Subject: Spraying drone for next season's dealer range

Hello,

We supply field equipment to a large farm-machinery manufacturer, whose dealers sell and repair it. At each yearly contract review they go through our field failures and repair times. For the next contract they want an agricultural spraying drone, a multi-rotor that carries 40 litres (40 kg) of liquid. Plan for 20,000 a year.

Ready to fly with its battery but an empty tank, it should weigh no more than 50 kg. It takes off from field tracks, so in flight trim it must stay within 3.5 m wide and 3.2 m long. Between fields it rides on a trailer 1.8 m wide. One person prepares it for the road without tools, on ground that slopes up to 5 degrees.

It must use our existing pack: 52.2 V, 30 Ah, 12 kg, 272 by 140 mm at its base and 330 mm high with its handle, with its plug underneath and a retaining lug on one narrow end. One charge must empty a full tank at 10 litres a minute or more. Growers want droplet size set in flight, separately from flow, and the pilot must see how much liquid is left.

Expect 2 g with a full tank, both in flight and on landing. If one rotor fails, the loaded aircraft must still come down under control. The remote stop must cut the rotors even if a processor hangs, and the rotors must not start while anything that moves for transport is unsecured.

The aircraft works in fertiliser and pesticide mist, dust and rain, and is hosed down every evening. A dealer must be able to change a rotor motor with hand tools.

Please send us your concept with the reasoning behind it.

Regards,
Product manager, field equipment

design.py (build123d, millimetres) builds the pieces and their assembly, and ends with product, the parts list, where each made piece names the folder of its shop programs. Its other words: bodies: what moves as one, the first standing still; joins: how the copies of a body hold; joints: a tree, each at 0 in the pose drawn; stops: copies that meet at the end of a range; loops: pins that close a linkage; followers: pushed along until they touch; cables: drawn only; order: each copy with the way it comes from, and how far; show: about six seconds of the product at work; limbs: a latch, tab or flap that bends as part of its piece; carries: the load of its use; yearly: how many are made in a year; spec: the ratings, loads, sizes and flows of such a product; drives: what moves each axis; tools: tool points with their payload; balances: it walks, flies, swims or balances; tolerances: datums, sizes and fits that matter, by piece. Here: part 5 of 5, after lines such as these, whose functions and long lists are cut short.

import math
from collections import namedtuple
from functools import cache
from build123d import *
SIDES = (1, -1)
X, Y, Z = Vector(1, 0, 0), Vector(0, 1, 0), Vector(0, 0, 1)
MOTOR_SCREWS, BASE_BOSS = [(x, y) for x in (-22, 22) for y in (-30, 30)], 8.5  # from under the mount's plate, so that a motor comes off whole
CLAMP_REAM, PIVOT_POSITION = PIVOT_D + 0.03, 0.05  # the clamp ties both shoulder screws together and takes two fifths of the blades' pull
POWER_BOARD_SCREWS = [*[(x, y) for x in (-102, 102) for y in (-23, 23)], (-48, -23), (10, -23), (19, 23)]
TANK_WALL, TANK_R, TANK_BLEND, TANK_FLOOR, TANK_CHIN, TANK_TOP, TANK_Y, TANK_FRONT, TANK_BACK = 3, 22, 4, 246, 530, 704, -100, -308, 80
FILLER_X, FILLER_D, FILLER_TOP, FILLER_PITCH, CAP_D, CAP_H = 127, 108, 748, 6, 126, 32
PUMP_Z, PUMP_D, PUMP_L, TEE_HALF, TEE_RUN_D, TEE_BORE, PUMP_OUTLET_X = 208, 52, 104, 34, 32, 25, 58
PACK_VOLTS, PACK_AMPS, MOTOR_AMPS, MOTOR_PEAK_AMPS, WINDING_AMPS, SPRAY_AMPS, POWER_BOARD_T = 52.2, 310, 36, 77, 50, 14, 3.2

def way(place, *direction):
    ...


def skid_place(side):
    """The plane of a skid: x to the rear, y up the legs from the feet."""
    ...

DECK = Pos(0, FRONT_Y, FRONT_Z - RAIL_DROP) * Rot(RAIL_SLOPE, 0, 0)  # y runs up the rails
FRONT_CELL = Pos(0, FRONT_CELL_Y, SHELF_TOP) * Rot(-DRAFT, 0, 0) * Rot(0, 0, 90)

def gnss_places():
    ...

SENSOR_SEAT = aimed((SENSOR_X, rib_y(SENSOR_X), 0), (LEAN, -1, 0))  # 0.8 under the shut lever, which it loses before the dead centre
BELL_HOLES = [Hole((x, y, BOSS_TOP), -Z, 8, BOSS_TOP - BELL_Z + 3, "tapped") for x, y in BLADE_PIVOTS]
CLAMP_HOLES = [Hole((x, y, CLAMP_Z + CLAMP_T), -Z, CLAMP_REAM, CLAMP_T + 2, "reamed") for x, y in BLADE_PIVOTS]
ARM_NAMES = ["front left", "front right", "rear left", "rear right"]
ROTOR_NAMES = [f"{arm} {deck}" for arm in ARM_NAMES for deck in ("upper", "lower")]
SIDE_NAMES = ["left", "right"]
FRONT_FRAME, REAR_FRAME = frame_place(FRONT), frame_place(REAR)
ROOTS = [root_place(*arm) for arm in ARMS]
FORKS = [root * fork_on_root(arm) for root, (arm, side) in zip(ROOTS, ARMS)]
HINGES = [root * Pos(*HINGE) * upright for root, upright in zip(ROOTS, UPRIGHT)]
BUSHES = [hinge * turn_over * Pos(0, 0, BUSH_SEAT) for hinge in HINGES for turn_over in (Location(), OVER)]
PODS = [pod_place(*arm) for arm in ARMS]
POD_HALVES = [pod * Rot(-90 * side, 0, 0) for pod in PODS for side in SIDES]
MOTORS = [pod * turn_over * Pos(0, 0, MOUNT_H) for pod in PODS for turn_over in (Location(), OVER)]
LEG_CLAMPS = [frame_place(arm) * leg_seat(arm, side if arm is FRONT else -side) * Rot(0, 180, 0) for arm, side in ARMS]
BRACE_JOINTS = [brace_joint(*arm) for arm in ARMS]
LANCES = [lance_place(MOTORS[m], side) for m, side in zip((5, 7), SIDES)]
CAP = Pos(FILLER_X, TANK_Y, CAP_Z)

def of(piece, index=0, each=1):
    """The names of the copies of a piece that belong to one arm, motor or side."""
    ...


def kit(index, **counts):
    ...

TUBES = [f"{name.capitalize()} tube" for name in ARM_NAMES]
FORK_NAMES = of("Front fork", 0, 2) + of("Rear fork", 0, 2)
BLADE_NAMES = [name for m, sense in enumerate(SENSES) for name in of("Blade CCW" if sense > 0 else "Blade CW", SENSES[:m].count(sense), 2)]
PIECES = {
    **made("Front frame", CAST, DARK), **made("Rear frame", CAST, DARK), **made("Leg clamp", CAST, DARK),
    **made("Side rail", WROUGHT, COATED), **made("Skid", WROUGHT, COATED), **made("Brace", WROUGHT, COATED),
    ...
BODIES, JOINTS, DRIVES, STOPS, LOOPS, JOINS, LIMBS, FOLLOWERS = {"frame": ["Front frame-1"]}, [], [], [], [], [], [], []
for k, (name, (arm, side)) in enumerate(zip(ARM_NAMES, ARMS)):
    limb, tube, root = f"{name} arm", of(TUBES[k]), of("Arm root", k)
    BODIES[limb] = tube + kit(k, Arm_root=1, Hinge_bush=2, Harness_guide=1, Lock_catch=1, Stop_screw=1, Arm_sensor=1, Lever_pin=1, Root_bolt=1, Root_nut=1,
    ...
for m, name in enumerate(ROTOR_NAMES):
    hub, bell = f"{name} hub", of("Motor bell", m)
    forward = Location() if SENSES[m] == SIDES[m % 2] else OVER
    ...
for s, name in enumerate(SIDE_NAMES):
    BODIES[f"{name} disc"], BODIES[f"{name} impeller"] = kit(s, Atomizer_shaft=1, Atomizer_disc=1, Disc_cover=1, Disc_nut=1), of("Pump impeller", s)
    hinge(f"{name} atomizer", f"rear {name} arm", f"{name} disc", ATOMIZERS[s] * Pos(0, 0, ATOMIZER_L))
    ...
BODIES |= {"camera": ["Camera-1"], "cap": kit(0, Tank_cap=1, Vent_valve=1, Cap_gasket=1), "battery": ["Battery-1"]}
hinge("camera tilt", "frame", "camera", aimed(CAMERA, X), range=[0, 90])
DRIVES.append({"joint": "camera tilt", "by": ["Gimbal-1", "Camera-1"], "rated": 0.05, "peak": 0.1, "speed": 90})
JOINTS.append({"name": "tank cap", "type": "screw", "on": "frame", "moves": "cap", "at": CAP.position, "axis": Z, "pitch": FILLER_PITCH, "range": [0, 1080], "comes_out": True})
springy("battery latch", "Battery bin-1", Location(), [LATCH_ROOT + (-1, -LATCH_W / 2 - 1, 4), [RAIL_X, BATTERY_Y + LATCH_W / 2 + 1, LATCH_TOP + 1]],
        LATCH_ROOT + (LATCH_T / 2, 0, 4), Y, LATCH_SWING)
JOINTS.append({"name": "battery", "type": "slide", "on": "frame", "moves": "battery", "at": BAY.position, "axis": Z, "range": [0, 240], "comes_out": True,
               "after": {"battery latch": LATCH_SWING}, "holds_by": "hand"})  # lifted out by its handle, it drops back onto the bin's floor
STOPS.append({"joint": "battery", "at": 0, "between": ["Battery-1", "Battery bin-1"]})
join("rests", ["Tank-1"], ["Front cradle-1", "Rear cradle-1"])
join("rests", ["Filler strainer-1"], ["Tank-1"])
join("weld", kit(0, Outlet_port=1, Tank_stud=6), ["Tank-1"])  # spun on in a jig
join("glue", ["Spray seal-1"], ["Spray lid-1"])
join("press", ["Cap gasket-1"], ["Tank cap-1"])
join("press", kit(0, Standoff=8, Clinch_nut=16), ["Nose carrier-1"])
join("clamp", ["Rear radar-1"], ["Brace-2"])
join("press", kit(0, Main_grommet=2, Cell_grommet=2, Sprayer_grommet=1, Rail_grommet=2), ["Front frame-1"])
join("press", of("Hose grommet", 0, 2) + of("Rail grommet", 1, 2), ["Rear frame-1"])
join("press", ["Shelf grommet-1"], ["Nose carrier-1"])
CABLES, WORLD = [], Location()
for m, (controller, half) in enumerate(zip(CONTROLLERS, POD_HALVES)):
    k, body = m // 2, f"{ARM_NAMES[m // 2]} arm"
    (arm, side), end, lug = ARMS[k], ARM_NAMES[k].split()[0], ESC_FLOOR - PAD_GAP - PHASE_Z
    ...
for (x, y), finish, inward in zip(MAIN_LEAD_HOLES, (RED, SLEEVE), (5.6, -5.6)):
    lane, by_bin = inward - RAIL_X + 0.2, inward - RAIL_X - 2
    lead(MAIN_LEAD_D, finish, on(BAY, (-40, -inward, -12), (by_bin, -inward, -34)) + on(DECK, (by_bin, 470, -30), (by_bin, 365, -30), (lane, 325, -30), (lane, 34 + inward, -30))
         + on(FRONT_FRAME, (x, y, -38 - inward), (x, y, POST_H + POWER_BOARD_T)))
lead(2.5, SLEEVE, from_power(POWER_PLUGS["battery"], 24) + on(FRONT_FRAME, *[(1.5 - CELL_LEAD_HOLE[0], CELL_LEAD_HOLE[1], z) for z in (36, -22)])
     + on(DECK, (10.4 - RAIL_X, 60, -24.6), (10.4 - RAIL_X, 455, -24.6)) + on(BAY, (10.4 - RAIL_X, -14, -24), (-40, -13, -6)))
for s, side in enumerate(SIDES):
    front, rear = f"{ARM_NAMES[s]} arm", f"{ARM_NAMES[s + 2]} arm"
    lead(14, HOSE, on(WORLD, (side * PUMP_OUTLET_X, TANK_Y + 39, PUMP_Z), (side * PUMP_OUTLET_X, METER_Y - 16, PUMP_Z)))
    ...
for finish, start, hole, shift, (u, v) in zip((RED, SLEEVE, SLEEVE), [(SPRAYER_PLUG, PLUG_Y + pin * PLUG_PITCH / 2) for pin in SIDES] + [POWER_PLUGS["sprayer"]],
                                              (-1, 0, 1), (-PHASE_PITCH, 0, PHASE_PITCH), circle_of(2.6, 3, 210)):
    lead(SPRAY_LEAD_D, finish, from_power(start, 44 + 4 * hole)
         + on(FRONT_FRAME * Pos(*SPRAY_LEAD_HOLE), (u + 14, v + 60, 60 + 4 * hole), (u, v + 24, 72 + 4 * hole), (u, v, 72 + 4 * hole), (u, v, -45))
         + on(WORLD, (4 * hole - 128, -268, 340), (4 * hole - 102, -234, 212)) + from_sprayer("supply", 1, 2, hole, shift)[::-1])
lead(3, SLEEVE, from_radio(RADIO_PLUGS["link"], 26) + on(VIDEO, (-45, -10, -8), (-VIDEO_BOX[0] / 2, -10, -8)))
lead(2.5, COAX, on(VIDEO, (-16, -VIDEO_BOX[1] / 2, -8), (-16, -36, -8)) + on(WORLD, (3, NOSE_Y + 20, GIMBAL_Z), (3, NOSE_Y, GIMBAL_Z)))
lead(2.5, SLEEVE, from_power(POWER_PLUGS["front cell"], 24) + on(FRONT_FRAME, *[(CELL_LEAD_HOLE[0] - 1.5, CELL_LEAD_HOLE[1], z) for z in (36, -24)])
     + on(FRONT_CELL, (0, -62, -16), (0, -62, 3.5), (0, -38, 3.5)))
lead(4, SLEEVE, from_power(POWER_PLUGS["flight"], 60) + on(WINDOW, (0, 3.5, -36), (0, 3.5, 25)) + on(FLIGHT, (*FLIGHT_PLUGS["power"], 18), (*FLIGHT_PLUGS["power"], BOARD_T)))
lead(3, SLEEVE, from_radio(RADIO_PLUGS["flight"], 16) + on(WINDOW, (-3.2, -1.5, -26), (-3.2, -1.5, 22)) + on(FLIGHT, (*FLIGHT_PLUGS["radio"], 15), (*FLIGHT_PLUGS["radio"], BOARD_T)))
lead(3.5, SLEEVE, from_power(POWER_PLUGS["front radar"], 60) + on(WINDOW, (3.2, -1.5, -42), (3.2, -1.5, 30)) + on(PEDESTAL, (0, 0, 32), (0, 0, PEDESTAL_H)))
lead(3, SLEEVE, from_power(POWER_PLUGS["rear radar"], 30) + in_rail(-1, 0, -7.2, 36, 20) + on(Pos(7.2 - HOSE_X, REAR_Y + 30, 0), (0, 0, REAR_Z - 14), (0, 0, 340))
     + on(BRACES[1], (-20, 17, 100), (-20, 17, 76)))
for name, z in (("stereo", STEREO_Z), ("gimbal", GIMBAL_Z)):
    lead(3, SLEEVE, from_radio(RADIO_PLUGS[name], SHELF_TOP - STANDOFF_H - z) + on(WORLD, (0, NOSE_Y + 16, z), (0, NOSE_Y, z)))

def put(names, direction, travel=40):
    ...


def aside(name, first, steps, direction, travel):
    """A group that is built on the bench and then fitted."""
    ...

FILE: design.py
def frame_steps():
    along = way(DECK, Y)
    steps = [{"put": ["Front frame-1"]}, put(of("Side rail", 0, 2), along), put(of("Rail screw", 0, 4), -along, 80), put(["Rear frame-1"], along), put(of("Rail screw", 1, 4), along, 80)]
    steps += [put(kit(0, Main_grommet=1, Cell_grommet=2, Sprayer_grommet=1), Y), put(kit(1, Main_grommet=1, Rail_grommet=2), Y),
              put(of("Rail grommet", 0, 2), -Y), put(of("Hose grommet", 0, 2), -Z)]
    for s, side in enumerate(SIDES):
        up = way(skid_place(side), Y)
        steps += aside(f"{SIDE_NAMES[s]} skid", of("Skid", s), [put(of("Leg plug", s) + of("Leg plug", s + 2), up)], -up, 80)
    for k, clamp in enumerate(LEG_CLAMPS):
        steps += [put(of("Leg clamp", k), way(clamp, Z)), put(of("Leg screw", k, 4), way(clamp, Z))]
    steps += [put(["Brace-1"], -Y), *aside("rear brace", ["Brace-2"], [put(["Rear radar-1"], X, 240)], Y, 80)]
    for k, joint in enumerate(BRACE_JOINTS):
        steps += [put(of("Brace clamp", k), way(joint, Z)), put(of("Brace cap", k), way(joint, -Z)), put(of("Brace screw", k, 3), way(joint, -Z))]
    for k, fork_place in enumerate(FORKS):
        out = way(fork_place, X)
        steps += [put([FORK_NAMES[k]], out), put(of("Fork pin", k, 2), out, 80), put(kit(k, Fork_screw=4, Arm_grommet=1), out, 80)]
    return steps + [put(of("Satellite antenna", 0, 2), way(REAR_FRAME * gnss_places()[0], Z))]


def nose_steps():
    radar = aside("radar", ["Radar pedestal-1"], [put(["Front radar-1"], Z), put(of("Radar screw", 0, 3), -Z, 60)], Z, 40)
    lamps = [step for s in range(2) for step in aside(f"lamp {s + 1}", of("Lamp", s), [put(of("Lamp lens", s, 2), -Y)], -Y, 30)]
    carrier = [put(["Shelf grommet-1"], Z), put(kit(0, Standoff=4, Clinch_nut=8), -Z), put(of("Clinch nut", 1, 8), Y), put(of("Standoff", 1, 4), Z),
               *lamps, put(of("Lamp screw", 0, 4), Y), put(["Flight board-1"], Z), put(of("Nose board screw", 0, 4), Z),
               put(["Radio board-1"], -Z, 100), put(of("Nose board screw", 1, 4), -Z), put(["Stereo camera-1"], -Y), put(of("Stereo screw", 0, 2), -Y),
               put(["Video link-1"], -Z, 100), put(of("Video screw", 0, 2), Z)]
    struts = [step for s in range(2) for step in aside(f"{SIDE_NAMES[s]} strut", of("Nose strut", s), [put(of("Strut nut", s), -Z)], -Z, 120)]
    return [put(["Power board-1"], -Y, 70), put(of("Power board screw", 0, len(POWER_BOARD_SCREWS)), -Y, 70), put(["Nose spacer-1"], -Y),
            *aside("nose", ["Nose carrier-1"], carrier, Z, 120), put(of("Carrier screw", 0, 4), Y),
            *struts, put(of("Strut screw", 0, 2), Z), put(of("Strut screw", 1, 2) + ["Spacer screw-1"], -Y), *radar, put(of("Pedestal screw", 0, 4), Z),
            *[put(names, way(FRONT_CELL, Z)) for names in (["Load cell-3"], of("Cell screw", 2, 2), ["Front cradle-1"], of("Cradle screw", 2, 2))]]


def motor_steps(m):
    out, name = way(MOTORS[m], Z), ROTOR_NAMES[m]
    near, far = (kit(2 * m + n, Bearing_inner_ring=1, Bearing_outer_ring=1) for n in range(2))
    bench = [put(of("Motor grommet", m), out, 60), put(of("Motor axle", m), -out, 90), put(of("Stator", m), out, 80),
             *aside(f"{name} bell", of("Motor bell", m), [put(near, -out), put(of("Bearing spacer", m), out), put(far, out), put(of("Magnet ring", m), -out, 50)], out, 80),
             put(of("Axle nut", m), out), put(of("Motor fan", m), out)]
    screws = [{"put": [screw], "path": [out * -17, way(MOTORS[m], 0, 2 * y, 0)]} for screw, (x, y) in zip(of("Motor screw", m, 4), MOTOR_SCREWS)]
    return [*aside(f"{name} motor", of("Motor base", m), bench, out, 20), *screws]


def propeller_steps(m):
    out, washers = way(MOTORS[m], Z), of("Blade washer", m, 4)
    blades = [step for b in (2 * m, 2 * m + 1) for step in aside(f"blade {b + 1}", [BLADE_NAMES[b]], [put(of("Blade bush", b), out)], out, 40)]
    return [put(washers[::2], out), *blades, *[put(names, out) for names in (washers[1::2], of("Blade clamp", m), of("Blade spring", m, 2), of("Blade bolt", m, 2))]]


def arm_steps(k):
    along, outside, up = way(ROOTS[k], X), way(ROOTS[k], -Y), way(HINGES[k], Z)
    pair = [(m, way(POD_HALVES[m], Z)) for m in (2 * k, 2 * k + 1)]
    bench = [put(of("Harness guide", k), -along), *[put(of("Hinge bush", 2 * k + n), up * side) for n, side in enumerate(SIDES)],
             put(of(TUBES[k]), along, 90), put(of("Root bolt", k), up, 70), put(of("Root nut", k), -up), put(of("Stop screw", k), -along), put(of("Arm sensor", k), way(ROOTS[k] * SENSOR_SEAT, Z)),
             put(of("Lock lever", k), outside), put(of("Lever pin", k), up), put(of("Lock link", k), outside), put(of("Elbow pin", k), up),
             put(of("Lock catch", k), along, 620), put(of("Motor mount", k), along, 80), put(of("Mount key screw", k), way(PODS[k], -Y)),
             put(of("Mount screw", k, 2), way(PODS[k], Z), 70), put(of("Mount grommet", k), way(PODS[k], -Z))]
    steps = [*aside(f"{ARM_NAMES[k]} boom", of("Arm root", k), bench, along, 60), put(of("Hinge bolt", k), up, 95),
             put(of("Hinge washer", k), -up, 16), put(of("Hinge nut", k), -up, 15), put(of("Anchor pin", k), up, 80)]
    for m, out in pair:
        inside = [put(names, -out) for names in (of("Thermal pad", m), of("Controller board", m), of("Controller board screw", m, 3), of("Light plug", m))]
        steps += [put(of(piece, m), out) for piece in ("Controller saddle", "Saddle gland", "Controller seal", "Controller lens")]
        steps += aside(f"{ROTOR_NAMES[m]} controller", of("Controller case", m), inside, out, 40)
    for m, out in pair:  # the supply's and the motor's lugs are screwed on before the hatch
        steps += [put(of("Controller screw", m, 2), out, 80), *motor_steps(m), put(of("Lead grommet", m), out),
                  *aside(f"{ROTOR_NAMES[m]} hatch", of("Terminal hatch", m), [put(of("Hatch seal", m), -out)], out, 20), put(of("Hatch screw", m, 2), out)]
    return steps + [put(of("Pod cover", m), out, 80) for m, out in pair] + [put(of("Pod screw", m, 2), out, 70) for m, out in pair] + [put(of("Axle plug", k), way(PODS[k], Z))]


def lance_steps(s):
    down, across = way(LANCES[s], Y), way(LANCES[s], Z)
    disc = [*aside(f"{SIDE_NAMES[s]} spinner", of("Atomizer disc", s), [put(of("Disc cover", s), -down)], down, 30), put(of("Disc nut", s), down)]
    return [put(of("Stub antenna", s), way(MOTORS[2 * s + 1], Z)), put(of("Lance collar", s), down), put(of("Lance shell", s), across),
            put(kit(s, Atomizer_motor=1, Atomizer_shaft=1), -across, 60), put(of("Arm hose clip", s + 2), -down, 6),
            put(of("Lance lid", s), -across), put(of("Lance screw", s, 4), -across), *disc]


def tank_steps():
    under = [kit(0, Outlet_port=1, Tank_stud=4), ["Pump tray-1"], of("Tank nut", 0, 4), ["Outlet gasket-1"], ["Tee-1"], of("Tee screw", 0, 2), ["Pump gasket-3"], ["Outlet filter-1"],
             ["Flow meter-1"], of("Meter screw", 0, 2), ["Spray board-1"], kit(0, Spray_board_screw=4, Box_grommet=3)]
    bench = [put(of("Tank stud", 2, 2), way(DECK, -Z)), *[put(names, -Z, 60) for names in under],
             *aside("box lid", ["Spray lid-1"], [put(["Spray seal-1"], Z)], -Z, 40), put(of("Lid screw", 0, 4), -Z),
             *[put(names, X * side) for s, side in enumerate(SIDES) for names in (of("Pump gasket", s), kit(s, Pump=1, Pump_impeller=1), of("Arm hose clip", s))],
             put(of("Pump hose clip", 0, 2), Y, 12), put(of("Pump hose clip", 1, 2), -Y, 12)]
    lid, screwed_on = aside("lid", ["Tank cap-1"], [put(["Cap gasket-1"], -Z), put(["Vent valve-1"], Z)], Z, 32)
    return [*aside("tank", ["Tank-1"], bench, Z, 560), *[{"put": [nut], "path": [way(DECK, 0, 0, -4.8), X * 40 * side]} for nut, side in zip(of("Tank nut", 2, 2), SIDES)],
            put(["Filler strainer-1"], Z, 100), lid, screwed_on | {"lead": FILLER_PITCH, "at": CAP.position}]


ORDER = [
    *frame_steps(), *nose_steps(),
    *aside("battery bay", ["Battery bin-1"], [put(["Battery socket-1"], Z, 260), put(of("Socket screw", 0, 2), -Z)], Z, 260),
    put(of("Bin screw", 0, 4) + of("Load cell", 0, 2), way(DECK, Z)), put(of("Cell screw", 0, 4), way(DECK, Z)),
    put(["Rear cradle-1"], way(DECK, Z)), put(of("Cradle screw", 0, 4), way(DECK, Z)), {"put": kit(0, Cable_tie=2, Short_cable_tie=2), "in_place": "tied"},
    *[put(names, X * side, 110) for s, side in enumerate(SIDES) for names in (of("Stow clip", s), kit(s, Stow_screw=2, Stow_buffer=1))],
    *[step for k in range(4) for step in arm_steps(k)],
    put(["Front cover-1"], -Y, 170), put(of("Front cover screw", 0, 4), -Y), put(["Gimbal-1", "Camera-1"], -Y), put(of("Gimbal screw", 0, 2), -Y),
    put(["Top cover-1"], Z, 200), put(of("Top cover screw", 0, 4), Z, 60), put(["Rear cover-1"], Y, 60), put(of("Rear cover screw", 0, 2), Y, 80),
    *tank_steps(), *[step for m in range(8) for step in propeller_steps(m)], *lance_steps(0), *lance_steps(1), put(["Battery-1"], Z, 400),
]


def spraying(turns):
    """All rotors, pumps and discs after so many turns of the rotors."""
    return {f"{name} rotor": 360 * turns for name in ROTOR_NAMES} | {f"{side} {what}": 720 * turns for side in SIDE_NAMES for what in ("pump", "atomizer")}


product = {
    "name": "Coaxial eight-rotor spraying drone, 40 L",
    "yearly": 20000,
    "pieces": PIECES, "bodies": BODIES, "joins": JOINS, "joints": JOINTS, "stops": STOPS, "loops": LOOPS, "limbs": LIMBS, "followers": FOLLOWERS, "drives": DRIVES, "order": ORDER,
    "tools": [{"on": "Tank-1", "at": [0, TANK_Y, 480], "payload_kg": 40}],
    "balances": True,
    "tolerances": {name: {"features": [{"at": Vector(hole.at) - Z * 3, "position": PIVOT_POSITION} for hole in holes]}
                   for name, holes in (("Motor bell", BELL_HOLES), ("Blade clamp", CLAMP_HOLES))},
    # 52.2 V, 200 to 230 A in a loaded hover, 310 A lasting and 630 A for seconds: battery with its fuse, socket, a pair of 35 mm2 leads
    #   with angled lugs (M8 plus, M6 minus, under rubber boots), power board. A CAN lead brings the pack's charge, current and temperature.
    #   Eight rotor motors, 36 A each at 10 N m and 77 A for seconds: an 80 A fuse and a gasketed 55 / 110 A plug on the power board, two 6 mm2 cores
    #   and a signal lead (RUN, throttle, CAN) through the arm, the controller board, three phase leads. All five heavy leads end in lugs under its hatch.
    #   A controller limits its winding to 85 A and trips at 110. The motors run without encoders or brakes.
    #   Sprayer, 14 A behind a 20 A fuse: two cores and a signal lead to the spray board, and from it a fused lead with a speed signal
    #   to each pump (1.2 A) and atomizer (5.7 A), which have their drivers inside. Sealed plugs in these leads free the tank
    #   Flight board: a 1 A fuse and a converter of its own, with the inner 12 V as a second feed.
    # 12 V, 2 x 3 A, from two fused converters on the power board. Inner: radio board, video link and gimbal.
    #   Outer: radars, lamps and arm sensors, each behind a resettable fuse.
    # 5 V, 1 A, and 3.3 V are made on each board: stereo camera (radio board), flow meter (spray board), load cells (flight board, by the power board).
    # Coaxial leads: camera and both stub antennas to the video link, both satellite antennas to the radio board. The stereo camera sends distances by CAN.
    # Stop: the battery's button opens its switch. The remote's stop has a receiver with a fixed decoder of its own on the radio board, which pulls RUN low
    #   on a core that passes both processors by. RUN then shuts every gate driver through an AND gate, and stops the sprayer;
    #   the flight board raises RUN only with all four locks shut.
    "cables": CABLES,
    "show": [{"move": {**spraying(2), "camera tilt": 90}, "seconds": 2}, {"move": {**spraying(8), "camera tilt": 0}, "seconds": 4, "steady": True}],
    "carries": [{"on": ["Tank-1"], "newtons": 400}],
    "spec": {"grams": 50000, "volts": PACK_VOLTS,
             "flows": [{"of": "water", "bar": 0.1, "in": [0, TANK_Y, TANK_FLOOR + 80], "out": [side * PUMP_OUTLET_X, TANK_Y + 46, PUMP_Z], "bore": 5} for side in SIDES]},
}
